**Hand-over after the visit to a farm machinery dealer**

The dealer wants a wheeled, electric cold-water pressure washer with its own hose reel, for farms and workshops that clean machines and pens. He expects to take 200 a year.

- **Washing:** at least 18 L/min at 180 bar at the gun, for two hours without a break. The hose must reach 15 m from the cart.
- **Gun shut:** users close the gun for minutes with the motor running. His guns are rated at 310 bar, and even a stuck control must not exceed that. Pressure parts must take 1.5 times working pressure without yielding.
- **Power:** 400 V three-phase from a four-pin 20 A socket. It must not restart by itself after a power cut. It gets hosed down, so IP55.
- **Connections:** the supply hose ends in a G1/2 male thread and the gun in a G3/8 male. His link lead from pump to reel has an M22 x 1.5 swivel nut and a G3/8 male end.
- **Moving and storing:** it passes a 750 mm doorway and stands in a bay 900 mm long and 1250 mm high. Dry mass is 135 kg at most. One person moves it over concrete and gravel.
- **Hose handling:** users tug the hose with up to 200 N, and the cart must not tip. Winding in by hand should need no more than 50 N.
- **Service:** a farm mechanic changes the pump's valves with ordinary spanners, with the pump still on the cart.
- **Price:** middle of the market. Reliability sells it, but not at any cost.

Our works has saws, lathes, mills, grinders, laser cutting, folding, tube bending and welding. Regular suppliers cover moulded plastics and rubber, castings, forgings, pressings, springs, heat treatment, plating, galvanising, coating, and standard electrical and hydraulic parts.

**Design reasoning**

## From the gun back to the socket

**1. Set the pump at 207 bar and about 21 L/min.** In 20 m of 10 mm hose the water runs at 4.5 m/s and loses about 0.03 × 2000 × ½ × 1000 × 4.5² = 6 bar. Fittings and a worn nozzle take more. A 207 bar pump leaves room above 180 bar.

**2. Use a 7.5 kW, four-pole motor.** The bare minimum, 18 L/min at 190 bar, is already 18 × 190 / 600 = 5.7 kW in the water, so 5.5 kW is too small. An 11 kW motor draws more than the 20 A socket gives. The 7.5 kW motor draws 14 A at its rating.

**3. Drive the pump directly at 1450 rpm.** A two-pole motor would allow smaller plungers, but at the same 20 mm stroke the mean seal speed doubles from 1.0 to 1.9 m/s, which is bad for two-hour runs. A belt drive puts motor and pump side by side: 260 + 256 = 516 mm between the cage sides. With 117 mm a side for pipes and wheels, that fills the 750 mm doorway. In line, the set is 657 mm long and fits the bay.

**4. Join them with a cast bell and a jaw coupling.** The bell centres on the motor's 200 mm spigot and the pump's 72 mm register, so nobody aligns shafts. The spider is rated at 95 N m against about 56. The 66 mm hub must pass through the pump flange, which leaves 4.5 mm of metal between the register and the screw holes. The register carries the pump's weight, and friction under the screws holds the torque.

## Holding 207 bar in bronze

**5. Three 18 mm plungers, 20 mm stroke, 120 degrees apart.** They sweep 3 × 254.5 × 20 = 15.3 cm³ a turn, or 22.1 L/min. Each carries 20.7 × 254.5 = 5.27 kN. Crossheads take the side load, so the alumina plungers see only thrust.

**6. Cast aluminium-silicon rods run directly on hardened steel.** The big end bears 5270 / (30 × 16) = 11 MPa. The small end bears 27 MPa but only rocks by 9 degrees each way. Shells are saved, and the oil must stay clean.

**7. The manifold is forged in nickel aluminium bronze.** A solid block would start at about 7 kg. Round the 25 mm O-ring seats the valve towers are 32 mm across, and the hoop stress is 20.7 × (16² + 12.5²) / (16² − 12.5²) = 86 MPa. The edges of the cross drillings are worse off. At the 310 bar proof the wall round the 22.5 mm valve pockets sees 31 × (16² + 11.25²) / (16² − 11.25²) = 92 MPa, and I estimate 3 × 92 + 31 = 307 MPa where the outlet gallery cuts it. Forging brass yields at 140 MPa and would give way. The bronze costs more but yields near 300 MPa, so the towers need thicker walls as well.

**8. Six identical valve cartridges sit under 27 mm hexagon caps,** three on top and three in front. Seat, poppet, spring and cage snap together, so a mechanic handles one piece. Each plunger has two seals with a drilled return to the inlet between them. Leakage goes back, and both seals run wet.

## Minutes with the gun shut

**9. Use an unloader that holds itself open.** A plain relief valve would turn 21 × 207 / 600 = 7.2 kW into heat; half a litre in the loop would warm by 3.4 K a second. Stopping the motor at each release means repeated direct starts. Here hose pressure lifts a piston against a spring:

- Shut, the net area is π/4 × (12² − 10.5²) = 26.5 mm². The spring gives 117 N/mm × 4.9 mm = 573 N, so the bypass opens at about 217 bar.
- Open, the pump side falls to low pressure. The check valve traps the hose pressure on 62.8 mm², which gives 1360 N against about 810 N of spring.

The adjusting screw stops at 230 bar. A 280 bar burst disc on the pump side, held to 5 %, covers a stuck piston, and a thermal valve dumps water at 63 °C.

## Twenty metres of stiff hose

**10. Put the reel on top.** Its flanges are 382 mm across. At the end of the cage they would make the cart about 1190 mm long, against 900. On top the cart is 1130 mm high.

**11. A 130 mm drum suits the hose's 65 mm least bend radius.** The hose lies in four layers, out to about 137 mm radius. One bent arm carries a hollow axle, which also feeds the water. With a 200 N tug at the far end of the drum and 200 N of reel, the axle sees 200 × 233 + 200 × 153 = 77 N m, or 58 MPa.

**12. A spring drags on the reel with 2 N m** to stop overrun. At the 177 mm crank radius that is 11 N.

## Gravel, doorways and rust

**13. Four air-tyred wheels carry a welded tube cage.** Two wheels would put part of the load on the user's arms, and small castors dig into gravel. Even standing on two diagonal wheels, each carries 135 / 2 = 68 kg of its 75 at the full mass, the one by the motor a few more. That is too close for an estimate: weigh it, and fit stronger wheels if it passes 75. The axle then sees 662 N × 59 mm / 785 mm³ = 50 MPa.

**14. The cage is mild steel, galvanised after welding.** Slurry gets everywhere, and dipping coats the insides through 10 mm vents.

**15. A contactor starter with overload relay** drops out when the supply fails and stays out until the green button is pressed.

## Making 200 a year

- **Hoops, reel arm:** bent pipe, one radius per piece.
- **Deck, tray, end plate, reel base:** laser cut and folded; holes stay clear of bends.
- **Reel flanges:** spun, which needs only a former.
- **Crankcase, bell:** sand cast in A356, with draft and 2 mm of stock on machined faces.
- **Manifold, unloader body:** hot forged with 3 degrees of draft, then drilled and tapped.
- **Crankshaft, crossheads:** turned, hardened and ground, with stock left for grinding.
- **Caps, seats, poppets, nipples, swivel:** turned from bar; the threaded ones get reliefs.
- **Crank grip:** printed, so it needs no mould.
- **Bought:** motor, starter, plug, wheels, bearings, seals, plungers, spider, hoses, strainer, gauge, relief devices, fasteners.

## Order of assembly

1. Weld and galvanise the cage.
2. Fit crossheads, rods, crankshaft, bearings and covers to the crankcase, with the pump's coupling hub and the bell; add oil seals and plungers.
3. Load the manifold with seals, guides, valves and the inlet strainer, which cannot be turned in beside the bell later. Slide it on and tighten crosswise.
4. Fit the motor's coupling hub and the spider, join pump to motor, and bolt the set to the deck.
5. Fit the wheels, then unloader, gauge, tee and bypass hose.
6. Bolt on the reel stand; add spring, spool, swivel and hose.
7. Wire, set the overload relay to 16 A, fill with oil, and test earth, flow, pressure and leaks. Choose the unloader's shim on test.

## Check against the brief

- **18 L/min:** met by calculation, 19.9 at 90 % volumetric efficiency.
- **180 bar at the gun:** met by calculation, as 207 − 6 = 201 bar leaves 21 for fittings, swivel and link lead; to be tested with the link lead.
- **Two hours:** to be tested. At 207 bar the motor gives an estimated 54 to 56 N m, 9 to 13 % above its rating but inside its 1.15 service factor. The relay is set to that current, about 16 A. If a clogged or too small nozzle holds the pump above about 215 bar, it may trip in time.
- **15 m reach:** met, about 19 m once the lead at the swivel is taken off the hose's 20.
- **Gun shut for minutes:** to be tested; the unloader lets the pump idle and the thermal valve guards it.
- **310 bar limit:** to be tested. It is 230 in use, and the 280 bar disc, held to 5 %, bursts between 266 and 294 bar. A 300 bar disc of that tolerance could hold until 315. The disc's life so close to 230 has to be tested.
- **1.5 times pressure without yield:** missed at the check valve, whose seat beds in at the 310 bar proof, at the unloader body and at the manifold's valve towers. The valve needs a wider seat, still to be worked out. The body is forging brass: round its 19 mm chamber the proof gives 31 × (21² + 9.5²) / (21² − 9.5²) = 47 MPa, and at the edges of its cross drillings I estimate 3 × 47 + 31 = 172 MPa against 140. It must be forged in the manifold's bronze. The manifold's plain walls hold, at 1.5 × 86 = 129 MPa, but the edges of its outlet gallery see an estimated 307 MPa against the bronze's 300. Its towers need thicker walls, still to be worked out. A pulse test is needed.
- **Socket, no self-restart:** no self-restart is met by the contactor. Running takes about 16 A of the 20, but the direct start takes some 100 A: the dealer has yet to confirm that the socket's breaker is a slow type that rides it out.
- **IP55:** met by the ratings of motor (IP55), starter (IP65) and plug (IP66).
- **Connections:** met, with a G1/2 socket for the supply, a G3/8 nut for the gun, and an M22 x 1.5 nipple and a G3/8 port for the link lead.
- **Doorway and bay:** met, 638 wide against 750, 807 long against 900, 1130 high against 1250. The handle called for below adds its tube's thickness to the length and folds up to 1190 high. The link lead leaves the pump lengthways and may have to come off in the bay; the dealer must say if that will do, or the outlet needs an elbow.
- **135 kg:** 122 by estimate, without the handle, hose guide and brakes called for below, which may add 13 kg at most; to be weighed.
- **One person on gravel:** missed in turns, otherwise to be tested. It rolls straight, but turning means lifting the handle end, up to 1197 × 280 / 670 = 500 N at a low 534 mm. There is no brake. A fold-out handle, hinged 0.2 m up and locked when out, must reach 0.7 m further at a height of 0.9 m and cut the lift to 1324 × 280 / 1370 = 271 N at the full 135 kg; folded up, it ends 0.2 + √(0.7² + 0.7²) = 1.19 m high. Two wheels need parking brakes. The handle's hinge and lock, and the brakes, are still to be worked out.
- **200 N tug:** missed on a slope; met by calculation on level ground, 226 N m over the reel's rim against about 270, with the hose pulled out and the motor 60 mm off centre; to be tested. A sloping yard soon eats that margin, so the hose must leave through a guide at most 0.7 m up, which makes it 200 × 0.7 = 140 N m but adds drag in winding. Where the guide sits, and how it leads the hose without bending it under 65 mm radius, is still to be worked out.
- **50 N winding:** 11 N from the drag; to be tested with wet hose on the ground, drawn in through the guide.
- **Valve change:** met for access, as the caps stand 40 mm apart and take a 27 mm ring spanner or socket; pulling force to be tested.
- **Middle price:** not costed; that must be done before release.

One more trade-off is the reel swivel: its 7 mm bore is narrower than the hose's 10 mm and costs some pressure.

To the dealer: the model that follows doesn't have the fold-out handle, the parking brakes, the hose guide, the check valve's wider seat, the bronze unloader body and the manifold's thicker towers yet. All six must be in before we release the cart, and they, the burst disc and the bronze manifold must be tested by then.

design.py (build123d, millimetres) builds the pieces and their assembly, and ends with product, the parts list, where each made piece names the folder of its shop programs. Its other words: bodies: what moves as one, the first standing still; joins: how the copies of a body hold; joints: a tree, each at 0 in the pose drawn; stops: copies that meet at the end of a range; loops: pins that close a linkage; followers: pushed along until they touch; rolls: how it runs on the floor; springs: their two ends; cables: drawn only; order: each copy with the way it comes from, and how far; show: about six seconds of the product at work; along: threaded on before the wire is fixed; yearly: how many are made in a year; spec: the ratings, loads, sizes and flows of such a product. Part 1 of 4:

FILE: design.py
"""Cold-water pressure cleaner, 21 L/min at 207 bar: roll cage, motor, triplex pump, unloader and hose reel."""
from collections import namedtuple
from math import cos, radians, sin, sqrt, tan

from build123d import *


Thread = namedtuple("Thread", "d pitch drill")
M4, M5, M6, M8, M10 = Thread(4, 0.7, 3.3), Thread(5, 0.8, 4.2), Thread(6, 1, 5), Thread(8, 1.25, 6.8), Thread(10, 1.5, 8.5)
M22, M24, M30 = Thread(22, 1.5, 20.5), Thread(24, 1.5, 22.5), Thread(30, 1.5, 28.5)
G14, G38, G12 = Thread(13.16, 1.337, 11.8), Thread(16.66, 1.337, 15.25), Thread(20.96, 1.814, 19)  # ISO 228 pipe threads, made up with anaerobic sealant
X, Y, Z, O = Vector(1, 0, 0), Vector(0, 1, 0), Vector(0, 0, 1), Vector(0, 0, 0)
SIDES = (-1, 1)
PLAY, MILLED_PLAY = 0.05, 0.08  # running fits, off the shaft
DRAFT, FORGE_DRAFT = 1.5, 3
LEAD_IN, LEAD_ANGLE = 0.5, 30  # at the mouth of every bore that a seal goes into
LEAD_L = LEAD_IN / tan(radians(LEAD_ANGLE))
CORD, GLAND, RING_W, BACKUP_T = 1.5, 2.4, 2, 1  # O-ring grooves: under the bore by GLAND, and wider by a back-up ring where they hold full pressure

# Cage
WHEEL_R, WHEEL_X, WHEEL_Y, HUB_HALF = 113, 280, 274, 33
AXLE_D, AXLE_OUT, COLLAR_L, COLLAR_D, COLLAR_WALL, WHEEL_FLOAT = 20, 7, 12, 25.4, 2.5, 0.4
PIPE_D, PIPE_WALL, PIPE_BEND, VENT_D = 26.9, 2.3, 54, 10
HOOP_X, HOOP_Y, HOOP_TOP, HOOP_SEAM, HOOP_GAP = 390, 215, 638, -240, 0.5
HOOP_LOW = WHEEL_R + AXLE_D / 2 + PIPE_D / 2
INSIDE_Y = HOOP_Y - PIPE_D / 2
HANDLE_Z, HANDLE_HALF, HANDLE_VENT_Y = 534, 208, 175
DECK_T, DECK_HALF, DECK_WING, DECK_LIP = 4, 354, HOOP_X - PIPE_BEND, 30
DECK_Z = HOOP_LOW + PIPE_D / 2 + DECK_T
SHEET_T, TRAY_HALF, TRAY_WING, TRAY_LIP = 3, 90, 78, 28
TRAY_Z = HOOP_TOP + PIPE_D / 2 + SHEET_T
LIP_Y = INSIDE_Y - 1
PANEL_T, PANEL_Z, PANEL_H, PANEL_SIDE_H, PANEL_TOP_Y, PANEL_LIP, PANEL_RELIEF = 2, 430, 148, 104, 135, 20, 3
PANEL_HOLES = [(y, z, 10) for y in (-55, 0, 55) for z in (14, 132)] + [(0, 88, 5)] + [(180 * s, z, 5) for s in SIDES for z in (12, 88)]

# Motor: IEC 132 feet 216 x 178 and shaft 38 x 80; a pump motor, with a four-lug end shield in place of an IEC flange. Its origin is on the axis, in the face that takes the bell housing
MOTOR_Y, SHAFT_H, FOOT_T = 60, 132, 16
AXIS_Z = DECK_Z + SHAFT_H
FOOT_HOLES = [(x, 108 * s) for x in (68, 246) for s in SIDES]
MOTOR_SHAFT_D, MOTOR_SHOULDER, MOTOR_SHAFT_L, MOTOR_SPIGOT = 38, 38, 80, 200
MOTOR_TORQUE, SERVICE_FACTOR = 49400, 1.15  # N mm; at full pressure the pump takes most of the service factor
LUG_R, LUG_D, COWL_X, COWL_END, COWL_D = 117, 20, 260, 385, 260
BOX_X, BOX_HALF, BOX_SEAM, BOX_TOP, FOOT_PADS, PLATE_PADS = 100, 57, 133, 172, (114, 190), (124, 180)
BOX_SCREWS = [(BOX_X + s * (BOX_HALF - 4), t * (BOX_HALF - 5.5), BOX_SEAM) for s in SIDES for t in SIDES]
MOTOR_GLAND = Vector(BOX_X + BOX_HALF, 14, 150)
STARTER_X, STARTER_Z, STARTER_L, STARTER_H, STARTER_BASE, STARTER_FRONT = 121, 168, 166, 76, 30, 80
STARTER_SCREWS = [(-55, -14), (15, -14)]
MOTOR_EARTH, DECK_EARTH, LUG_T, LUG_L, GLAND_L = Vector(152, COWL_D / 2 - 1, -24), (320, 185), 1.7, 18, 18  # the cage's earth bond
COVER_SCREW_X, COVER_LEDGE, BUTTON_X = 76, 48, (-18, 40)

# Drive: size 28 jaw coupling in the bell housing
BELL_L, BELL_D, BELL_WALL, BELL_FLOOR, BELL_LUG, BELL_BORE, BELL_STOCK = 72, 214, 8, 11, 14, 72, 2
HUB_D, JAW_ID, JAWS, JAW_H, HUB_GAP, SPIDER_T, MOTOR_HUB_L, PUMP_HUB_L = 66, 43, 4, 17.5, 20, 15, 35, 25  # for the size 28 spider of eight legs
LEG_ANGLE, FLANK = 90 / JAWS, ((20, 1.5), (27, 0), (34, 1.5))  # a leg's crowned flank: radius, and how far it falls away
SET_SCREW_Z, BELL_REGISTER, HUB_ROOM = 8, MOTOR_SPIGOT + 0.15, HUB_D + 2
Key = namedtuple("Key", "shaft w h length sunk way")  # DIN 6885
MOTOR_KEY, PUMP_KEY = Key(MOTOR_SHAFT_D, 10, 8, 50, 5, 3.3), Key(24, 8, 7, 25, 4, 3.3)

# Pump: its origin is the middle of the crankshaft, the plungers point to -y
PUMP_X, PITCH, THROW, ROD_L, PLUNGER_D = -176, 40, 10, 66, 18  # 15.3 cm3 a turn, 21 L/min at 1450 rpm
CYLINDERS = (-PITCH, 0, PITCH)
PHASES = (120, 0, 240)
CASE_HALF, CASE_REAR, CASE_FRONT, CASE_NOSE, CASE_H, CASE_FOOT, CASE_STOCK = 78, 54, -65, -122, 56, 72, 2
SUMP_HALF, SUMP_H, SUMP_FRONT = 59, 45, -48
JOURNAL_D, BEARING_D, BEARING_T, SHOULDER_X, WEB_D, WEB_X, CRANK_LEFT, CRANK_STEP, CRANK_END = 30, 62, 17.25, 56, 52, 55, -74, 89, 119
PIN_D, PIN_L, ROD_T, ROD_RING, ROD_EAR, ROD_EAR_L, CAP_L, ROD_SCREW_Y, WRIST_D, WRIST_L, EYE_D = 30, 22, 16, 21, 28, 14, 16, 21.5, 12, 28, 20
SLEEVE_D, SLEEVE_L = 8, 8  # hollow dowels round the rod's screws
CROSSHEAD_D, SKIRT, CROWN, STEM_D, STEM_END, SPIGOT_D, SPIGOT_L, PLUNGER_L = 32, -11, 15, 16, 45, 12, 4, 48
EYE_ROOM, EYE_ROOM_END, SLINGER_D, SLINGER_T = (ROD_T + 1, 27, 5.2), EYE_D / 2 + 0.5, 24, 1  # the crosshead's pocket keeps the rod in line
PLUNGER_AT = STEM_END + SLINGER_T
JOURNAL_FIT, SHIM_T, UNDERCUT_R, UNDERCUT = JOURNAL_D + 0.015, 0.3, 1.5, 1.1  # m5 in the bearings, whose end float is set by the choice of shims
PIN_FIT, CROSSHEAD_FIT = PIN_D - MILLED_PLAY, CROSSHEAD_D - MILLED_PLAY
OIL_SEAL_Y, OIL_SEAL_D, OIL_SEAL_W, SHAFT_SEAL_D, REGISTER_D, REGISTER_L = -92.5, 35, 7, 47, 38.5, 3
COVER_D, COVER_T, COVER_PCD, COVER_SPIGOT = 106, 10, 90, CASE_HALF - SHOULDER_X - BEARING_T - SHIM_T
FLANGE_L = -BELL_L - PUMP_X - CASE_HALF
COVER_SCREWS = [(COVER_PCD / 2 * cos(radians(a)), COVER_PCD / 2 * sin(radians(a))) for a in range(45, 360, 90)]
LID_T, GASKET_T, LID_W, LID_H, SIGHT_AT, DRAIN_AT, FILLER_AT = 6, 1, 152, 112, (0, -5), (30, -34), (-25, 30, CASE_H + 1)
LID_SCREWS = [(67 * s, 42 * t) for s in SIDES for t in SIDES] + [(0, 50 * t) for t in SIDES]
TOWER_Y, TOWER_D, TOWER_TOP, INLET_Z, INLET_Y, INLET_FACE, OUTLET_Z, HEAD_HALF, HEAD_FRONT, HEAD_STOCK = -163, 32, 51, -36, -140, -184, 33, 70, -186, 2
HEAD_SCREWS, HEAD_SCREW_Y = [(x * PITCH / 2, 17 * t) for x in (-3, -1, 1, 3) for t in SIDES], -172
TEST_PORT = (-PITCH / 2, -180, OUTLET_Z)
GUIDE_D, REAR_GUIDE_T, FRONT_GUIDE_L, PACKING_D, PACKING_ROOM, PACKING_RING_T = 34, 3, 13, 26, 5.5, 2
GUIDES_L, GUIDE_RING, LANTERN, RETURN_D, RETURN_ANGLE = REAR_GUIDE_T + FRONT_GUIDE_L, 2, 8, 3, 30  # at this angle the drill's chuck goes into the guide bore
POCKET, SEAT_D, SEAT_T, SEAT_LIP, SEAT_BORE, CAP_THREAD, CAP_GROOVE = 27, 18, 6.5, 3, 11, 11, 3
POPPET_D, POPPET_T, POPPET_L, POPPET_STEM, LIFT, WINDOW_W, WINDOW_H = 14, 2.5, 7.5, 4, 3, 7, 11
SEAT_GROOVE, BEAD_D, BEAD_Z, BEAD_GROOVE, CAP_RECESS = -4.7, 14.9, 1.3, 1.5, LIFT + 0.5  # the cage's legs snap over the seat's bead
CAGE_L, CAGE_ROOF = POCKET - CAP_THREAD, SEAT_LIP + POPPET_L + LIFT
CAP_AF, CAP_FLANGE, CAP_H = 27, 3, 11

# Unloader: its z axis is the piston's and points at the user
UNLOADER_X, UNLOADER_D, UNLOADER_FRONT, UNLOADER_REAR, UNLOADER_IN, UNLOADER_OUT, UNLOADER_TOP, UNLOADER_LOW = -118, 42, 34, -24, 28, -36, 36, -28
CHAMBER_END, PILOT_FLOOR, PISTON_FACE, BORE_END, PISTON_D, PISTON_STEM, BYPASS_D, BYPASS_SEAT, BYPASS_LIFT = 4.5, 11.5, 14.5, 22, 12, 8, 10.5, -8.25, 2
CHECK_TIP, CHECK_SEAT, CHECK_SEAT_D, CHECK_BORE, CHECK_D, CHECK_L, CHECK_LIFT, CHECK_ROOM = -13, -14.5, 12.5, 8, 13, 22, 3, 20
CHECK_RING, CHECK_RING_Z, POINT_SLOPE, PILOT_R, PILOT_D, PILOT_ANGLE = 7.5, 1.5, tan(radians(31)), 7.8, 3, 23
SPRING_FOOT, PLATE_T, BONNET_ROOF, BONNET_END, BONNET_AF, BONNET_HEX = 25.5, 2, 60.5, 69.8, 34, 10
PISTON_FLANGE, SPRING_GUIDE, BONNET_BORE, TIP_SINK = 2.5, 15, 24.5, 1  # the adjusting screw's tip is sunk into the spring plate
NIPPLE_L, NIPPLE_HEX, NIPPLE_AF, PORT_L, SEAT_HEX, SEAT_END, SEAT_CONE, SEAT_LAND = 54, (28, 40), 24, 11, 8, 21, 4.75, 4
TEE_X, TEE_TILT, BYPASS_BEND, STRAINER_X, ELBOW_X, GAUGE_UP = -98, 26, 58, 100, 158, 80

# Reel: its z axis is the axle's and points at the user
REEL_X, REEL_Z, ARM_D, ARM_WALL, ARM_BEND, ARM_START, ARM_Y, ARM_OVER = -73, 937, 48.3, 2.6, 72, -118, 177, 45
BASE_HALF, BASE_Y, BASE_L, BASE_EDGE, SADDLE_Z = 75, -22, 156, 23, 33
BASE_SCREWS = [(58 * s, 48 * t) for s in SIDES for t in SIDES]
SPINDLE_D, SPINDLE_WALL, SPINDLE_REAR, DRUM_D, DRUM_WALL, DRUM_HALF = 25, 5, -208, 130, 2.5, 80  # the drum keeps to the hose's least bend radius
DISH_T, DISH_FLAT, DISH_CONE, DISH_R, DISH_DEPTH, DISH_LIP, DISH_BEND = 2, 78, 166, 191, 50, 9, 4
HUB_PLATE_D, BUSH_D, BUSH_L, BUSH_T, LOBE_R, LOBE_W, WASHER_D = 144, 36, 16, 8, 46, 16, 60
ARM_HOLE, BUSH_AF, TIE_L, CLIP_T = SPINDLE_D + 0.4, 33, 190, 0.7
DISH_Z = DRUM_HALF + DISH_T
BUSH_Z = DISH_Z + SHEET_T
SPINDLE_END = BUSH_Z + BUSH_T
TIE_R, TIE_ANGLES, SLOT_R, SLOT_W, SLOT_ANGLES = 58.5, (90, 210, 330), 96, 29, (172, 244)
GRIP_R, GRIP_ANGLE, GRIP_SPREAD, GRIP_L, GRIP_PIN_L = 177, 26, 6, 76, 50
SWIVEL_D, SWIVEL_L, SWIVEL_AT, SWIVEL_BORE, SWIVEL_FLAT, SWIVEL_ANGLE, SWIVEL_AF = 44, 44, 17, 14, 19.5, 25, 22
SWIVEL_MID = SWIVEL_AT + SWIVEL_L / 2
SWIVEL_RING, SWIVEL_GLAND, RELIEF_D, RELIEF_W, RELIEF_FLANK = 13, 2.6, 16, 13, 2.5  # the rings turn with less squeeze, and a relief lets them pass the port
STEM_Z = SPINDLE_END + SHEET_T
HOSE_D, HOSE_BORE, GUARD_D = 18, 10, 23

Coil = namedtuple("Coil", "wire outer coils free fitted")
VALVE_SPRING = Coil(0.7, 9, 3.5, 10.5, CAGE_ROOF - SEAT_LIP - POPPET_T)
MAIN_SPRING = Coil(4, 23.5, 3, 32.9, 28)  # as set it opens the bypass at 217 bar
SPRING_SHIM = 1  # chosen on test from 0 to 2, so that the screw's head meets the lock nut at 230 bar
PLATE_FOOT = SPRING_FOOT + MAIN_SPRING.fitted + SPRING_SHIM
ADJUSTER_L, LOCK_NUT_T = 25, 8.4
SET_IN, SET_OUT = PLATE_FOOT - TIP_SINK + ADJUSTER_L - LOCK_NUT_T - BONNET_END, BONNET_ROOF - PLATE_FOOT - PLATE_T  # the spring plate's travel: up to 230 bar, down to 40
CHECK_SPRING = Coil(0.9, 10.5, 5, 26, CHECK_SEAT + 1 - CHECK_L - UNLOADER_OUT + CHECK_ROOM)
CHECK_NEST, CHECK_STOP = CHECK_SPRING.outer + 0.5, CHECK_ROOM - CHECK_SPRING.fitted + CHECK_LIFT
DRAG_SPRING = Coil(3.5, 34, 5, 74, ARM_Y - ARM_D / 2 - SPINDLE_END - 8)  # 200 N, which brakes the reel with 2 N m


def polar(r, angle, z=0):
    return Vector(r * cos(radians(angle)), r * sin(radians(angle)), z)


# Machined holes. kind: drill, flat (flat-bottomed), ream, fine (bored), spot (faced down to the place), tap (size is a thread), lead (the lead-in of a bore that begins at that depth)
Holes = namedtuple("Holes", "name kind places way size depth")
BELL_LUGS = [polar(LUG_R, a) for a in range(0, 360, 90)]
BELL_HOLES = [
    Holes("motor screws", "drill", BELL_LUGS, Z, 9, BELL_LUG + BELL_STOCK),
    Holes("seats of the motor screws", "spot", [p + Z * BELL_LUG for p in BELL_LUGS], -Z, 15, 0),
    Holes("seats of the pump screws", "spot", [(*p, BELL_L - BELL_FLOOR) for p in COVER_SCREWS], Z, 15, 0),
    Holes("pump screws", "drill", [(*p, BELL_L - BELL_FLOOR) for p in COVER_SCREWS], Z, 9, BELL_FLOOR + BELL_STOCK)]
PLUNGER_BORES, LEAK_ROOM = [(x, CASE_NOSE, 0) for x in CYLINDERS], OIL_SEAL_Y - OIL_SEAL_W - 1.5 - CASE_NOSE
CASE_HOLES = [
    Holes("rear cover screws", "tap", [(x, CASE_REAR, z) for x, z in LID_SCREWS], -Y, M6, 12),
    Holes("rear guides", "fine", PLUNGER_BORES, Y, REGISTER_D, REGISTER_L), Holes("leak rooms", "flat", PLUNGER_BORES, Y, OIL_SEAL_D + 2 * LEAD_IN, LEAK_ROOM),
    Holes("oil seal seats", "fine", PLUNGER_BORES, Y, OIL_SEAL_D, OIL_SEAL_Y - CASE_NOSE), Holes("oil seal seats", "lead", PLUNGER_BORES, Y, OIL_SEAL_D, LEAK_ROOM),
    Holes("crosshead bores", "fine", PLUNGER_BORES, Y, CROSSHEAD_D, SUMP_FRONT - CASE_NOSE + 8),
    Holes("manifold screws", "tap", [(x, CASE_NOSE, z) for x, z in HEAD_SCREWS], Y, M8, 22),
    *[Holes("cover screws", "tap", [(s * CASE_HALF, y, z) for y, z in COVER_SCREWS], -s * X, M8, 15) for s in SIDES],
    *[Holes("bearing seats", "lead", [s * X * CASE_HALF], -s * X, BEARING_D, 0) for s in SIDES],
    Holes("filler seat", "spot", [FILLER_AT], -Z, 24, 0), Holes("oil filler", "tap", [FILLER_AT], -Z, G38, 17),
    Holes("leak drains", "drill", [(x, CASE_NOSE + 12, -30) for x in CYLINDERS], Z, 8, 18)]


def valve_pockets(places, way):
    return [Holes("valve pockets", "flat", places, way, M24.drill, POCKET), Holes("O-ring seats", "flat", places, way, 25, CAP_GROOVE),
            Holes("valve seats", "fine", places, way, SEAT_D, POCKET + SEAT_T), Holes("cap threads", "tap", places, way, M24, CAP_THREAD + 2.5),
            Holes("O-ring seats", "lead", places, way, 25, 0), Holes("valve seats", "lead", places, way, SEAT_D, POCKET)]


OUTLET_VALVES, INLET_VALVES = [(x, TOWER_Y, TOWER_TOP) for x in CYLINDERS], [(x, INLET_FACE, INLET_Z) for x in CYLINDERS]
HEAD_HOLES = [  # passages
    Holes("plunger chambers", "flat", PLUNGER_BORES, -Y, 22, 56),
    Holes("packing bores", "fine", PLUNGER_BORES, -Y, PACKING_D, GUIDES_L + PACKING_RING_T + PACKING_ROOM), Holes("packing bores", "lead", PLUNGER_BORES, -Y, PACKING_D, GUIDES_L),
    Holes("guide bores", "fine", PLUNGER_BORES, -Y, GUIDE_D, GUIDES_L), Holes("guide bores", "lead", PLUNGER_BORES, -Y, GUIDE_D, 0),
    Holes("screw holes", "drill", [(x, CASE_NOSE, z) for x, z in HEAD_SCREWS], -Y, 9, 54),
    Holes("screw seats", "spot", [(x, HEAD_SCREW_Y, z) for x, z in HEAD_SCREWS], Y, 14, 0),
    Holes("cap seats", "spot", INLET_VALVES, Y, 36, 0), *valve_pockets(INLET_VALVES, Y),
    Holes("inlet throats", "drill", INLET_VALVES, Y, SEAT_BORE, INLET_Y - INLET_FACE - 2),
    Holes("test port seat", "spot", [TEST_PORT], Y, 23, 0), Holes("test port", "tap", [TEST_PORT], Y, G14, 10),
    *valve_pockets(OUTLET_VALVES, -Z), Holes("risers", "drill", OUTLET_VALVES, -Z, 11, TOWER_TOP - INLET_Z - 5),
    Holes("inlet gallery", "drill", [(HEAD_HALF, INLET_Y, INLET_Z)], -X, 14, 2 * HEAD_HALF - 12),
    *[h for s in SIDES for h in (
        Holes("inlet port", "tap", [(s * HEAD_HALF, INLET_Y, INLET_Z)], -s * X, G12, 14),
        Holes("outlet port", "tap", [(s * HEAD_HALF, TOWER_Y, OUTLET_Z)], -s * X, G38, 13.5),
        Holes("outlet gallery", "drill", [(s * HEAD_HALF, TOWER_Y, OUTLET_Z)], -s * X, 10, HEAD_HALF - 5))]]
RETURN_WAY = -Z.rotate(Axis.X, -RETURN_ANGLE)  # drilled through the guide bores' mouths: inlet water wets both seals, and the packing's weep goes back
RETURN_HOLES = [Holes("returns", "drill", [Vector(p) - Y * (REAR_GUIDE_T + LANTERN) - Z * GUIDE_D / 2 - RETURN_WAY for p in PLUNGER_BORES], RETURN_WAY, RETURN_D, 18)]
FRONT, REAR, IN, OUT, TOP, LOW = Z * UNLOADER_FRONT, Z * UNLOADER_REAR, X * UNLOADER_IN, X * UNLOADER_OUT, Y * UNLOADER_TOP, Y * UNLOADER_LOW

UNLOADER_HOLES = [
    Holes("spring room", "flat", [FRONT], -Z, M30.drill, UNLOADER_FRONT - BORE_END), Holes("bonnet thread", "tap", [FRONT], -Z, M30, 9.5),
    Holes("piston bore", "fine", [FRONT], -Z, PISTON_D, UNLOADER_FRONT - PILOT_FLOOR), Holes("stem bore", "ream", [FRONT], -Z, PISTON_STEM, UNLOADER_FRONT - 2),
    Holes("piston bore", "lead", [FRONT], -Z, PISTON_D, UNLOADER_FRONT - BORE_END), Holes("stem bore", "lead", [FRONT], -Z, PISTON_STEM, UNLOADER_FRONT - PILOT_FLOOR),
    Holes("valve chamber", "flat", [REAR], Z, G12.drill, CHAMBER_END - UNLOADER_REAR), Holes("bypass port", "tap", [REAR], Z, G12, 13.5),
    Holes("inlet port", "tap", [IN], -X, G38, 13.5), Holes("inlet", "drill", [IN], -X, CHECK_BORE, UNLOADER_IN - 7),
    Holes("outlet port", "tap", [OUT], X, G12, 13.5), Holes("check valve throat", "ream", [OUT], X, CHECK_BORE, -UNLOADER_OUT - 7),
    Holes("gauge port", "tap", [TOP], -Y, G14, 13), Holes("gauge passage", "drill", [TOP], -Y, 5, UNLOADER_TOP - 7),
    Holes("burst plug port", "tap", [LOW], Y, G14, 10), Holes("burst plug passage", "drill", [LOW], Y, 5, -UNLOADER_LOW - 7)]
PILOT_AT = Vector(CHECK_TIP - PILOT_R * POINT_SLOPE, 0, PILOT_R)
PILOT_WAY, PILOT_DEPTH = X.rotate(Axis.Y, -PILOT_ANGLE), 13.5
SWIVEL_PORT = (SWIVEL_FLAT, 0, SWIVEL_L / 2)
SWIVEL_HOLES = [Holes("port seat", "spot", [SWIVEL_PORT], -X, 20, 0), Holes("hose port", "tap", [SWIVEL_PORT], -X, G14, 9.5), Holes("passage", "drill", [SWIVEL_PORT], -X, 7, 15)]

DISH_HOLES = [Holes("tie rods", "drill", [polar(TIE_R, a, 1) for a in TIE_ANGLES], -Z, 6.6, 4)]
GRIP_PLACES = [polar(GRIP_R, GRIP_ANGLE + a, DISH_DEPTH) for a in (-GRIP_SPREAD, 0, GRIP_SPREAD)]
GRIP_HOLES = [Holes("grip plate screws", "drill", GRIP_PLACES[::2], -Z, 5.5, 3), Holes("grip pin", "drill", GRIP_PLACES[1:2], -Z, 8.5, 3)]


# Features, used inside a BuildPart
def aim(at, way):
    return Plane(at, z_dir=way).location


def boss(d, at, way, length, draft=0, mode=Mode.ADD):
    """A round boss at one place, or at each of a list."""
    with Locations(*[aim(p, way) for p in (at if isinstance(at, list) else [at])]):
        up = (Align.CENTER, Align.CENTER, Align.MIN)
        if draft:
            Cone(d / 2, d / 2 - length * tan(radians(draft)), length, align=up, mode=mode)
        else:
            Cylinder(d / 2, length, align=up, mode=mode)


def bore(d, at, way, length):
    boss(d, at, way, length, mode=Mode.SUBTRACT)


def block(x, y, z, mode=Mode.ADD):
    with Locations((x[0], y[0], z[0])):
        Box(x[1] - x[0], y[1] - y[0], z[1] - z[0], align=Align.MIN, mode=mode)


def turned(*outline, mode=Mode.ADD):
    """Revolves an outline of (diameter, z) about z."""
    with BuildSketch(Plane.XZ) as section:
        Polygon(*[(d / 2, z) for d, z in outline], align=None)
    revolve(section.sketch, Axis.Z, mode=mode)


def countersink(d, tip_d, at, way, length):
    """Cuts a cone that narrows along a way."""
    add(Solid.make_cone(d / 2, tip_d / 2, length, Plane(at, z_dir=way)), mode=Mode.SUBTRACT)


def groove(d, z, width):
    turned((d, z), (d + 20, z), (d + 20, z + width), (d, z + width), mode=Mode.SUBTRACT)


def hexagon(af, at, way, length, mode=Mode.ADD):
    with BuildSketch(Plane(at, z_dir=way)) as flats:
        RegularPolygon(af / 2, 6, major_radius=False)
    extrude(flats.sketch, length, mode=mode)


def flats(af, z0, z1):
    """Cuts a hexagon on a turned piece."""
    with BuildSketch(Plane.XY.offset(z0)) as waste:
        Circle(af)
        RegularPolygon(af / 2, 6, major_radius=False, mode=Mode.SUBTRACT)
    extrude(waste.sketch, z1 - z0, mode=Mode.SUBTRACT)


def core_depth(thread, depth):
    return round(depth + 1.5 * thread.pitch + 0.3, 1)


def machined(table):
    """Cuts the holes of a table."""
    cuts = []
    for _, kind, places, way, size, depth in table:
        if kind == "lead":
            cuts += [Solid.make_cone(size / 2 + LEAD_IN, size / 2, LEAD_L, Plane(Vector(at) + way * depth, z_dir=way)) for at in places]
            continue
        steps = [(size.d, depth), (size.drill, core_depth(size, depth))] if kind == "tap" else [(size, depth or 10)]
        cuts += [Solid.make_cylinder(d / 2, deep, Plane(at, z_dir=-way if kind == "spot" else way)) for d, deep in steps for at in places]
    add(cuts, mode=Mode.SUBTRACT)


def hose(path, d, bore_d, mode=Mode.ADD):
    with BuildSketch(Plane(path @ 0, z_dir=path % 0)) as section:
        Circle(d / 2)
        if bore_d:
            Circle(bore_d / 2, mode=Mode.SUBTRACT)
    sweep(section.sketch, path, mode=mode)


def male_stud(thread, length=PORT_L):
    """Outline of a threaded stud from its tip at z = -length up to the relief under its shoulder."""
    root = round(thread.d - 1.5 * thread.pitch, 1)
    return (root - 0.4, -length), (thread.d, -length + (thread.d - root + 0.4) / 2), (thread.d, -3), (root, -3), (root, 0)


def lip(plane, t, width, length):
    """A flange folded down by 90 degrees at an inside radius of t. The plane's origin is where the top face ends, x points outward."""
    with BuildSketch(plane) as section:
        with Locations((0, -2 * t)):
            Circle(2 * t)
            Circle(t, mode=Mode.SUBTRACT)
            Rectangle(2 * t, 2 * t, align=Align.MIN, mode=Mode.INTERSECT)
        with Locations((t, -length)):
            Rectangle(t, length - 2 * t, align=Align.MIN)
    extrude(section.sketch, width / 2, both=True)


def edge_plane(at, outward, up):
    return Plane(at, x_dir=outward, z_dir=outward.cross(up))


# Cage: MIG welded, then hot-dip galvanised
HOOP_VENTS = [(Vector(s * (HOOP_X - PIPE_BEND), 0, z) + w * (PIPE_BEND + PIPE_D / 2), -w)
              for s, z in ((-1, HOOP_TOP - PIPE_BEND), (1, HOOP_LOW + PIPE_BEND)) for w in [Vector(s, 0, -s).normalized()]]


def make_hoop():
    with BuildPart() as hoop:
        with BuildLine(Plane.XZ) as path:
            FilletPolyline((HOOP_SEAM + HOOP_GAP, HOOP_LOW), (HOOP_X, HOOP_LOW), (HOOP_X, HOOP_TOP), (-HOOP_X, HOOP_TOP), (-HOOP_X, HOOP_LOW), (HOOP_SEAM, HOOP_LOW), radius=PIPE_BEND)
        hose(path.wire(), PIPE_D, PIPE_D - 2 * PIPE_WALL)  # the ends are butt welded under the deck; the bead is left out
        for at, way in HOOP_VENTS:
            bore(VENT_D, at - way, way, 8)
    return hoop.part


def make_cross_tube():
    with BuildPart() as tube:
        boss(PIPE_D, -Y * HANDLE_HALF, Y, 2 * HANDLE_HALF)
        bore(PIPE_D - 2 * PIPE_WALL, -Y * HANDLE_HALF, Y, 2 * HANDLE_HALF)
        for s in SIDES:
            bore(PIPE_D, (0, s * HOOP_Y, -PIPE_D), Z, 2 * PIPE_D)
            bore(VENT_D, (0, s * HANDLE_VENT_Y, 0), -Z, PIPE_D)
    return tube.part


def pan(t, half, wing, depth, holes):
    """A plate that lies on both hoops, with a stiffening lip at each end between them. Its top is z = 0."""
    with BuildPart() as plate:
        with BuildSketch():
            RectangleRounded(2 * wing, 2 * HOOP_Y, t)
            Rectangle(2 * (half - 2 * t), 2 * LIP_Y)
            for x, y, d in holes:
                with Locations((x, y)):
                    Circle(d / 2, mode=Mode.SUBTRACT)
        extrude(amount=-t)
        for s in SIDES:
            lip(edge_plane(X * s * (half - 2 * t), X * s, Z), t, 2 * LIP_Y, depth)
    return plate.part


def make_deck():
    return pan(DECK_T, DECK_HALF, DECK_WING, DECK_LIP, [(x, y + MOTOR_Y, 11) for x, y in FOOT_HOLES] + [(*DECK_EARTH, 6.6)])


def make_tray():
    return pan(SHEET_T, TRAY_HALF, TRAY_WING, TRAY_LIP, [(x, y + BASE_Y, 9) for x, y in BASE_SCREWS])


PANEL_OUTLINE = [Vector(y, z) for y, z in ((-INSIDE_Y, 0), (INSIDE_Y, 0), (INSIDE_Y, PANEL_SIDE_H), (PANEL_TOP_Y, PANEL_H), (-PANEL_TOP_Y, PANEL_H), (-INSIDE_Y, PANEL_SIDE_H))]
PANEL_LIPS = [((a + b) / 2, (b - a).normalized().cross(Z), (b - a).length - 2 * PANEL_RELIEF)
              for k in (0, 2, 3, 4) for a, b in [PANEL_OUTLINE[k:k + 2]]]


def make_end_plate():
    with BuildPart() as plate:
        with BuildSketch():
            Polygon(*PANEL_OUTLINE, align=None)
            for y, z, d in PANEL_HOLES:
                with Locations((y, z)):
                    Circle(d / 2, mode=Mode.SUBTRACT)
        extrude(amount=-PANEL_T)
        for middle, outward, width in PANEL_LIPS:
            lip(edge_plane(middle, outward, Z), PANEL_T, width, PANEL_LIP)
    return plate.part


def ring(d, bore_d, length):
    with BuildPart() as piece:
        boss(d, O, Z, length)
        if bore_d:
            bore(bore_d, O, Z, length)
    return piece.part


AXLE_HALF = WHEEL_Y + HUB_HALF + AXLE_OUT


def make_axle():
    return ring(AXLE_D, 0, 2 * AXLE_HALF)


def make_collar():
    return ring(COLLAR_D, COLLAR_D - 2 * COLLAR_WALL, COLLAR_L)


# Drive
def bell_core():
    inside, deep = BELL_D - 2 * BELL_WALL - 3, BELL_L - BELL_FLOOR - BELL_STOCK
    with BuildPart() as core:
        boss(inside, -Z * BELL_STOCK, Z, deep + BELL_STOCK, DRAFT)
        fillet(core.edges().sort_by(Axis.Z)[-1], 6)
    return core.part


def bell_ribs():
    """A rib runs down each side of each lug."""
    with BuildPart() as ribs:
        with BuildSketch(Plane.XY.offset(-BELL_STOCK)):
            with PolarLocations(LUG_R - 5, 4):
                with GridLocations(1, LUG_D, 1, 2):
                    Rectangle(20, 5)
        extrude(amount=40, taper=DRAFT)
        turned((0, -BELL_STOCK), (2 * LUG_R + 12, -BELL_STOCK), (2 * LUG_R + 12, BELL_LUG + BELL_STOCK), (BELL_D - 6, 37), (0, 37), mode=Mode.INTERSECT)
    return ribs.part


def bell_casting():
    """The bell as cast, its mouth at z = 0."""
    with BuildPart() as bell:
        boss(BELL_D, -Z * BELL_STOCK, Z, BELL_L, DRAFT)
        fillet(bell.edges().sort_by(Axis.Z)[-1], 6)
        boss(BELL_D - 22, Z * (BELL_L - BELL_STOCK), Z, 2 * BELL_STOCK, 20)
        boss(BELL_D + 2, -Z * BELL_STOCK, Z, 24, DRAFT)
        with BuildSketch(Plane.XY.offset(-BELL_STOCK)):
            with PolarLocations(LUG_R - 7, 4):
                RectangleRounded(LUG_D + 14, LUG_D + 6, 4)
        extrude(amount=BELL_LUG + 2 * BELL_STOCK, taper=DRAFT)
        add(bell_ribs())
        add(bell_core(), mode=Mode.SUBTRACT)
    return bell.part


def make_bell_housing():
    with BuildPart() as bell:
        add(bell_casting())
        block((-150, 150), (-150, 150), (0, BELL_L), Mode.INTERSECT)
        bore(BELL_REGISTER, O, Z, 5)
        bore(BELL_BORE, O, Z, BELL_L)
        machined(BELL_HOLES)
    return bell.part


def set_screw_hole(key, length):
    return Holes("set screw", "tap", [(HUB_D / 2, 0, SET_SCREW_Z - length)], -X, M8, HUB_D / 2 - key.shaft / 2 + 1)


def flank(angle, side):
    return [Vector(r, -side * fall).rotate(Axis.Z, side * angle / 2) for r, fall in FLANK]


def lobe(angle):
    """A leg of the spider, or the gap between two jaws."""
    left, right = (flank(angle, s) for s in SIDES)
    with BuildSketch() as outline:
        with BuildLine():
            ThreePointArc(*left)
            Polyline(left[-1], X * HUB_D, right[-1])
            ThreePointArc(*right)
            Line(right[0], left[0])
        make_face()
    return outline.sketch


def hub(key, length):
    with BuildPart() as piece:
        turned((key.shaft + 1, -length), (HUB_D - 2, -length), (HUB_D, 1 - length), (HUB_D, JAW_H), (JAW_ID, JAW_H), (JAW_ID, 0), (key.shaft, 0), (key.shaft, 0.5 - length))
        with BuildSketch():
            with PolarLocations(0, JAWS):
                add(lobe(3 * LEG_ANGLE))
        extrude(amount=JAW_H, mode=Mode.SUBTRACT)
        block((0, key.shaft / 2 + key.way), (-key.w / 2, key.w / 2), (-length, 0), Mode.SUBTRACT)
        machined([set_screw_hole(key, length)])
    return piece.part


def make_motor_hub():
    return hub(MOTOR_KEY, MOTOR_HUB_L)


def make_pump_hub():
    return hub(PUMP_KEY, PUMP_HUB_L)


# Pump, drive end
CASE_PARTING = Plane.XZ.offset(-CASE_REAR - CASE_STOCK)


def sump_core():
    with BuildPart() as sump:
        with BuildSketch(CASE_PARTING):
            RectangleRounded(2 * SUMP_HALF, 2 * SUMP_H, 6)
        extrude(amount=CASE_REAR + CASE_STOCK - SUMP_FRONT, taper=DRAFT)
        with BuildSketch(Plane.YZ):
            with Locations((SUMP_FRONT + 100, 0)):
                RectangleRounded(200, 2 * SUMP_H + 1, 24)
        extrude(amount=100, both=True, mode=Mode.INTERSECT)
    return sump.part


def crankcase_casting():
    with BuildPart() as case:
        with BuildSketch(CASE_PARTING) as section:
            RectangleRounded(2 * CASE_HALF + 8, 2 * CASE_H + 1, 8)
            with Locations((0, CASE_H)):
                Rectangle(100, 6)
            with Locations(*[(s * 54, -CASE_FOOT + 10) for s in SIDES]):
                Rectangle(22, 20)
            with Locations(*[(x, -CASE_H - 2) for x in (-27, -9, 9, 27)]):
                Rectangle(9, 12)  # cooling fins
            fillet([v for v in section.vertices() if abs(v.X) < CASE_HALF - 10 and v.Y < 0], 3)
        extrude(amount=CASE_REAR + CASE_STOCK - CASE_FRONT, taper=1)
        with BuildSketch(Plane.YZ) as side:
            with Locations((CASE_FRONT, CASE_H + 3)):
                Rectangle(200, 200, align=(Align.MIN, Align.MAX))
            fillet(side.vertices().group_by(Axis.Z)[-1].sort_by(Axis.Y)[0], 36)
        extrude(amount=100, both=True, mode=Mode.INTERSECT)
        with BuildSketch(Plane.XZ.offset(-CASE_FRONT - 8)):
            RectangleRounded(146, 58, 10)
        extrude(amount=CASE_FRONT + 8 - CASE_NOSE + CASE_STOCK, taper=DRAFT)
        add(sump_core(), mode=Mode.SUBTRACT)
    return case.part


def make_crankcase():
    with BuildPart() as case:
        add(crankcase_casting())
        block((-CASE_HALF, CASE_HALF), (CASE_NOSE, CASE_REAR), (-100, 100), Mode.INTERSECT)
        bore(BEARING_D, -X * CASE_HALF, X, 2 * CASE_HALF)  # 30206 bearings
        machined(CASE_HOLES)
    return case.part


def cover_spigot(inside):
    return (inside, -COVER_SPIGOT), (BEARING_D - 1, -COVER_SPIGOT), (BEARING_D - PLAY, 0.5 - COVER_SPIGOT), (BEARING_D - PLAY, -2.65), (58.8, -2.65), (58.8, 0)


def cover_holes(length):
    return [Holes("screws", "drill", [(*p, length) for p in COVER_SCREWS], -Z, 9, length + 1)]


def make_bearing_cover():
    with BuildPart() as cover:
        turned((0, 0), (53, 0), *cover_spigot(53), (COVER_D, 0), (COVER_D, COVER_T - 2), (COVER_D - 4, COVER_T), (0, COVER_T))
        machined(cover_holes(COVER_T))
    return cover.part


KEY_HOLE = [Holes("way to the set screw", "drill", [(COVER_D / 2, 0, CRANK_STEP + SET_SCREW_Z - CASE_HALF)], -X, 9, 20)]


def make_pump_flange():
    spigot = BELL_BORE - PLAY
    with BuildPart() as flange:
        turned((40, OIL_SEAL_W), (SHAFT_SEAL_D, OIL_SEAL_W), (SHAFT_SEAL_D, -1), (53, -1), *cover_spigot(53), (COVER_D, 0), (COVER_D, FLANGE_L), (spigot, FLANGE_L),
               (spigot, FLANGE_L + 3.5), (spigot - 1, FLANGE_L + 4), (HUB_ROOM, FLANGE_L + 4), (HUB_ROOM, 10), (40, 10))
        machined(cover_holes(FLANGE_L) + KEY_HOLE)
    return flange.part


def lid_outline():
    with BuildSketch() as outline:
        RectangleRounded(LID_W, LID_H, 8)
    return outline.sketch


LID_HOLES = [Holes("screws", "drill", [(*p, LID_T) for p in LID_SCREWS], -Z, 6.6, LID_T + 1),
             Holes("sight glass", "tap", [(*SIGHT_AT, LID_T)], -Z, G12, LID_T + 4), Holes("drain", "tap", [(*DRAIN_AT, LID_T)], -Z, G14, LID_T + 3)]


def make_rear_cover():
    with BuildPart() as cover:
        extrude(lid_outline(), LID_T)
        machined(LID_HOLES)
    return cover.part


def make_gasket():
    with BuildPart() as gasket:
        with BuildSketch():
            add(lid_outline())
            RectangleRounded(2 * SUMP_HALF, 2 * SUMP_H - 2, 6, mode=Mode.SUBTRACT)
            with Locations(*LID_SCREWS):
                Circle(3.3, mode=Mode.SUBTRACT)
        extrude(amount=GASKET_T)
    return gasket.part


THROWS = [Vector(-THROW * sin(radians(a)), -THROW * cos(radians(a)), z) for a, z in zip(PHASES, CYLINDERS)]
KEY_Z = CRANK_STEP + 2 + PUMP_KEY.length / 2


def crankshaft_blank():
    with BuildPart() as crank:
        left = [(JOURNAL_FIT, -SHOULDER_X), (38, -SHOULDER_X), (38, -WEB_X), (WEB_D, -WEB_X)]
        turned((0, CRANK_LEFT), (JOURNAL_D - 2, CRANK_LEFT), (JOURNAL_FIT, CRANK_LEFT + 1), *left, *[(d, -z) for d, z in left[::-1]], (JOURNAL_FIT, CRANK_STEP - 2),
               (JOURNAL_D - 2, CRANK_STEP), (PUMP_KEY.shaft, CRANK_STEP), (PUMP_KEY.shaft, CRANK_END - 1), (PUMP_KEY.shaft - 2, CRANK_END), (0, CRANK_END))
    return crank.part


def crank_pin():
    """Rounded undercuts take the notch out of its corners and let the wheel run out."""
    r, half, centre = PIN_FIT / 2, PIN_L / 2, PIN_FIT / 2 + UNDERCUT_R - UNDERCUT
    land = half - UNDERCUT_R - sqrt(UNDERCUT_R ** 2 - (centre - r) ** 2)
    with BuildPart() as pin:
        with BuildSketch(Plane.XZ):
            with BuildLine():
                Polyline((centre, -half), (0, -half), (0, half), (centre, half))
                for s in SIDES:
                    ThreePointArc((centre, s * half), (r - UNDERCUT, s * (half - UNDERCUT_R)), (r, s * land))
                Line((r, -land), (r, land))
            make_face()
        revolve(axis=Axis.Z)
    return pin.part


def make_crankshaft():
    with BuildPart() as crank:
        add(crankshaft_blank())
        for pin in THROWS:
            bore(2 * WEB_D, Z * (pin.Z - PIN_L / 2), Z, PIN_L)
            add(Pos(pin) * crank_pin())
        with BuildSketch(Plane.YZ.offset(PUMP_KEY.shaft / 2 - PUMP_KEY.sunk)):
            with Locations((0, KEY_Z)):
                SlotOverall(PUMP_KEY.length, PUMP_KEY.w, rotation=90)
        extrude(amount=PUMP_KEY.h, mode=Mode.SUBTRACT)
    return crank.part

def rod_outline(big_end=PIN_D):
    half = [(0, ROD_EAR), (ROD_EAR_L, ROD_EAR), (ROD_EAR_L, 15), (ROD_EAR_L + 8, 7), (ROD_L, 7)]
    with BuildSketch() as outline:
        Polygon(*[(x, -y) for x, y in half], *half[::-1], align=None)
        with Locations((ROD_L, 0)):
            Circle(EYE_D / 2)
        fillet([v for v in outline.vertices() if 1 < v.X < ROD_L and 1 < abs(v.Y) < 16], 6)
        Circle(big_end / 2, mode=Mode.SUBTRACT)
    return outline.sketch


def cap_outline(big_end=PIN_D):
    with BuildSketch() as outline:
        Rectangle(CAP_L, 2 * ROD_EAR, align=(Align.MAX, Align.CENTER))
        Polygon((-CAP_L, -10), (-CAP_L, 10), (-ROD_RING, 5), (-ROD_RING, -5), align=None)
        fillet([v for v in outline.vertices() if v.X < -1 and abs(v.Y) < 11], 6)
        Circle(big_end / 2, mode=Mode.SUBTRACT)
    return outline.sketch


ROD_SCREWS = [(0, s * ROD_SCREW_Y, ROD_T / 2) for s in SIDES]
ROD_HOLES = [Holes("small end", "ream", [(ROD_L, 0, ROD_T)], -Z, WRIST_D + 0.03, ROD_T + 1),
             Holes("dowel seats", "fine", ROD_SCREWS, X, SLEEVE_D + 0.02, SLEEVE_L / 2 + 0.5), Holes("cap screws", "tap", ROD_SCREWS, X, M6, ROD_EAR_L + 2)]
EYE_OIL_HOLE = [Holes("oil hole", "drill", [(ROD_L, EYE_D / 2, ROD_T / 2)], -Y, 3, EYE_D + 1)]
CAP_HOLES = [Holes("dowel seats", "fine", ROD_SCREWS, -X, SLEEVE_D, SLEEVE_L / 2), Holes("cap screws", "drill", ROD_SCREWS, -X, 6.4, CAP_L + 1),
             Holes("oil hole, on the side that bears no load", "drill", [Z * ROD_T / 2], -X, 5, ROD_RING + 1)]
WRIST_HOLE = [Holes("wrist pin", "ream", [X * CROSSHEAD_D / 2], -X, WRIST_D - 0.03, CROSSHEAD_D + 1)]
CROWN_HOLES = [Holes("vents for the room behind the oil seal", "drill", [(0, 11 * s, EYE_ROOM_END) for s in SIDES], Z, 4, CROWN - EYE_ROOM_END + 1)]
STEM_TAP, STEM_TIP = 17, PLUNGER_AT + SPIGOT_L - 0.5


def make_connecting_rod():
    with BuildPart() as rod:
        extrude(rod_outline(), ROD_T)
        machined(ROD_HOLES + EYE_OIL_HOLE)
    return rod.part


def make_rod_cap():
    with BuildPart() as cap:
        extrude(cap_outline(), ROD_T)
        machined(CAP_HOLES)
    return cap.part


def crosshead_blank():
    d = CROSSHEAD_FIT
    with BuildPart() as head:
        turned((0, SKIRT), (d - 1, SKIRT), (d, SKIRT + 0.5), (d, CROWN - 1), (d - 2, CROWN), (STEM_D, CROWN), (STEM_D, STEM_END - 0.5), (STEM_D - 1, STEM_END),
               (SPIGOT_D - PLAY, STEM_END), (SPIGOT_D - PLAY, STEM_TIP - 0.5), (SPIGOT_D - 1, STEM_TIP), (0, STEM_TIP))
    return head.part

def make_crosshead():
    with BuildPart() as head:
        add(crosshead_blank())
        with BuildSketch(Plane.XY.offset(SKIRT)):
            RectangleRounded(*EYE_ROOM)
        extrude(amount=EYE_ROOM_END - SKIRT, mode=Mode.SUBTRACT)
        machined([*WRIST_HOLE, *CROWN_HOLES, Holes("plunger screw", "tap", [Z * STEM_TIP], -Z, M8, STEM_TAP)])
    return head.part


# Pump, wet end
def make_plunger():  # a bought ceramic sleeve
    with BuildPart() as plunger:
        turned((SPIGOT_D + 1, 0), (PLUNGER_D - 1, 0), (PLUNGER_D, 0.5), (PLUNGER_D, PLUNGER_L - 1.5), (PLUNGER_D - 1.2, PLUNGER_L), (8.5, PLUNGER_L), (8.5, SPIGOT_L), (SPIGOT_D, SPIGOT_L), (SPIGOT_D, 0.5))
    return plunger.part


def make_rear_guide():
    d, spigot = GUIDE_D - PLAY, REGISTER_D - PLAY
    with BuildPart() as guide:
        turned((SLINGER_D + 2, -REGISTER_L), (spigot, -REGISTER_L), (spigot, 0), (d, 0), (d, REAR_GUIDE_T - 0.5), (d - 1, REAR_GUIDE_T), (PLUNGER_D + 0.5, REAR_GUIDE_T), (PLUNGER_D + 0.5, 1), (SLINGER_D + 2, 1))
    return guide.part


LANTERN_HOLES = [Holes("water to both seals", "drill", [polar(GUIDE_D / 2, a, LANTERN)], -polar(1, a), RETURN_D, GUIDE_D) for a in (0, 90)]


def make_front_guide():
    d, land = GUIDE_D - PLAY, FRONT_GUIDE_L - 3
    with BuildPart() as guide:
        turned((PACKING_D + 2 * LEAD_IN, 0), (d, 0), (d, FRONT_GUIDE_L - 0.5), (d - 1, FRONT_GUIDE_L), (PLUNGER_D + 0.2, FRONT_GUIDE_L), (PLUNGER_D + 0.2, land), (PLUNGER_D + 3, land),
               (PLUNGER_D + 3, PACKING_ROOM), (PACKING_D, PACKING_ROOM), (PACKING_D, LEAD_L))
        groove(GUIDE_D - GLAND, GUIDE_RING, RING_W)
        groove(GUIDE_D - 3, LANTERN - 2, 4)
        machined(LANTERN_HOLES)
    return guide.part


def manifold_forging():
    parting, back, front = Plane.XZ.offset(-TOWER_Y), CASE_NOSE + HEAD_STOCK - TOWER_Y, TOWER_Y - HEAD_FRONT
    with BuildPart() as head:
        for way, length, web in ((Y, back, back), (-Y, front, 4)):
            with BuildSketch(parting):
                Rectangle(3 * PITCH, 48)
                with Locations((0, INLET_Z)):
                    RectangleRounded(2 * HEAD_HALF + 12, 32, 5)
            extrude(amount=web, dir=way, taper=FORGE_DRAFT)
            boss(20, [(x, TOWER_Y, z) for x, z in HEAD_SCREWS], way, back if way == Y else TOWER_Y - HEAD_SCREW_Y + 1.5, FORGE_DRAFT)
            boss(46 if way == Y else TOWER_D + 1, [(x, TOWER_Y, 0) for x in CYLINDERS], way, length, FORGE_DRAFT)
            boss(TOWER_D + 5, [(x, TOWER_Y, INLET_Z) for x in CYLINDERS], way, length, FORGE_DRAFT)
        with BuildSketch(parting):
            with Locations((0, INLET_Z + 9)):
                Rectangle(3 * PITCH, 14)
        extrude(amount=TOWER_Y - HEAD_SCREW_Y + 1.5, taper=FORGE_DRAFT)
        boss(16, [(x, TOWER_Y, INLET_Z / 2) for x in CYLINDERS], -Y, front - HEAD_STOCK - 1, FORGE_DRAFT)
        boss(TOWER_D, [(x, TOWER_Y, INLET_Z + 3) for x in CYLINDERS], Z, TOWER_TOP - INLET_Z + 2)
        with Locations(*[aim((x, HEAD_FRONT - 1, 0), Y) for x in CYLINDERS]):
            Torus(11, 2, mode=Mode.SUBTRACT)
        boss(25, (-HEAD_HALF - 5, TOWER_Y, OUTLET_Z), X, 2 * HEAD_HALF + 10)
        boss(22, (TEST_PORT[0], TOWER_Y, OUTLET_Z), -Y, TOWER_Y - TEST_PORT[1] + HEAD_STOCK, FORGE_DRAFT)
        with BuildSketch(parting):
            with Locations((0, TOWER_TOP + 2.5)):
                Rectangle(2 * HEAD_HALF + 7, 120, align=(Align.CENTER, Align.MAX))
        extrude(amount=50, both=True, taper=FORGE_DRAFT, mode=Mode.INTERSECT)
    return head.part


def make_manifold():
    with BuildPart() as head:
        add(manifold_forging())
        block((-HEAD_HALF, HEAD_HALF), (HEAD_FRONT - 1, CASE_NOSE), (-70, TOWER_TOP), Mode.INTERSECT)
        machined(HEAD_HOLES + RETURN_HOLES)
    return head.part


def make_valve_cap():
    with BuildPart() as cap:
        turned((0, CAP_RECESS - CAP_THREAD), (POPPET_D, CAP_RECESS - CAP_THREAD), (POPPET_D, -CAP_THREAD), *male_stud(M24, CAP_THREAD), (31, 0), (31, CAP_H - 1.2), (CAP_AF - 0.5, CAP_H),
               (20, CAP_H), (20, CAP_H - 1), (8, CAP_H - 1), (8, CAP_H - 1.5), (0, CAP_H - 1.5))
        flats(CAP_AF, CAP_FLANGE, CAP_H)
    return cap.part


def make_valve_seat():
    d = SEAT_D - MILLED_PLAY
    with BuildPart() as seat:
        turned((SEAT_BORE, -SEAT_T), (d - 1, -SEAT_T), (d, 0.5 - SEAT_T), (d, 0), (POPPET_D, 0), (POPPET_D, BEAD_Z), (BEAD_D, BEAD_Z), (BEAD_D, BEAD_Z + 0.4),
               (POPPET_D, BEAD_Z + BEAD_GROOVE - 0.2), (POPPET_D, SEAT_LIP), (SEAT_BORE, SEAT_LIP))
        groove(SEAT_D - GLAND, SEAT_GROOVE, RING_W + BACKUP_T)
    return seat.part


def make_poppet():
    """Its stem runs in the cage's roof, and its shoulder stops there."""
    end = CAGE_L - SEAT_LIP
    with BuildPart() as poppet:
        turned((0, 0), (POPPET_D, 0), (POPPET_D, POPPET_T), (6.5, POPPET_T), (6.5, POPPET_L), (POPPET_STEM, POPPET_L), (POPPET_STEM, end - 0.3), (POPPET_STEM - 0.6, end), (0, end))
    return poppet.part


CAGE_BORE, CAGE_GUIDE, CAGE_GROOVE = POPPET_D + 0.2, POPPET_STEM + 0.2, (BEAD_D + 0.2, BEAD_Z - 0.1, BEAD_Z - 0.1 + BEAD_GROOVE)
CAGE_HOLES = [Holes("vents for the room over the stem", "drill", [(5.8 * s, 0, CAGE_ROOF) for s in SIDES], Z, 2, CAGE_L - CAGE_ROOF + 0.5)]


def cage_blank():
    d, low, high = CAGE_GROOVE
    with BuildPart() as cage:
        turned((d, 0), (SEAT_D, 0), (SEAT_D, CAGE_L), (CAGE_GUIDE, CAGE_L), (CAGE_GUIDE, CAGE_ROOF), (CAGE_BORE, CAGE_ROOF), (CAGE_BORE, high), (d, high), (d, low), (CAGE_BORE, low), (CAGE_BORE, 0.7))
    return cage.part


def make_valve_cage():
    with BuildPart() as cage:
        add(cage_blank())
        with PolarLocations(0, 2, angular_range=180):
            Box(2 * SEAT_D, WINDOW_W, 2 * WINDOW_H, mode=Mode.SUBTRACT)
        machined(CAGE_HOLES)
    return cage.part


def coil(spring):
    return ring(spring.outer, spring.outer - 2 * spring.wire, spring.fitted)


# Unloader
def unloader_forging():
    with BuildPart() as body:
        boss(UNLOADER_D, O, Z, UNLOADER_FRONT + HEAD_STOCK, FORGE_DRAFT)
        boss(UNLOADER_D, O, -Z, HEAD_STOCK - UNLOADER_REAR, 12)
        for d, end in ((25, IN), (29, OUT), (21, TOP), (21, LOW)):
            boss(d, end.normalized() * 5, end, end.length)
        with BuildSketch():
            with Locations((UNLOADER_OUT - 2.5, UNLOADER_LOW - 2.5)):
                Rectangle(UNLOADER_IN - UNLOADER_OUT + 5, UNLOADER_TOP - UNLOADER_LOW + 5, align=Align.MIN)
        extrude(amount=40, both=True, taper=FORGE_DRAFT, mode=Mode.INTERSECT)
    return body.part


CHECK_CHAMBER = CHECK_TIP - G12.drill / 2 * POINT_SLOPE - UNLOADER_OUT
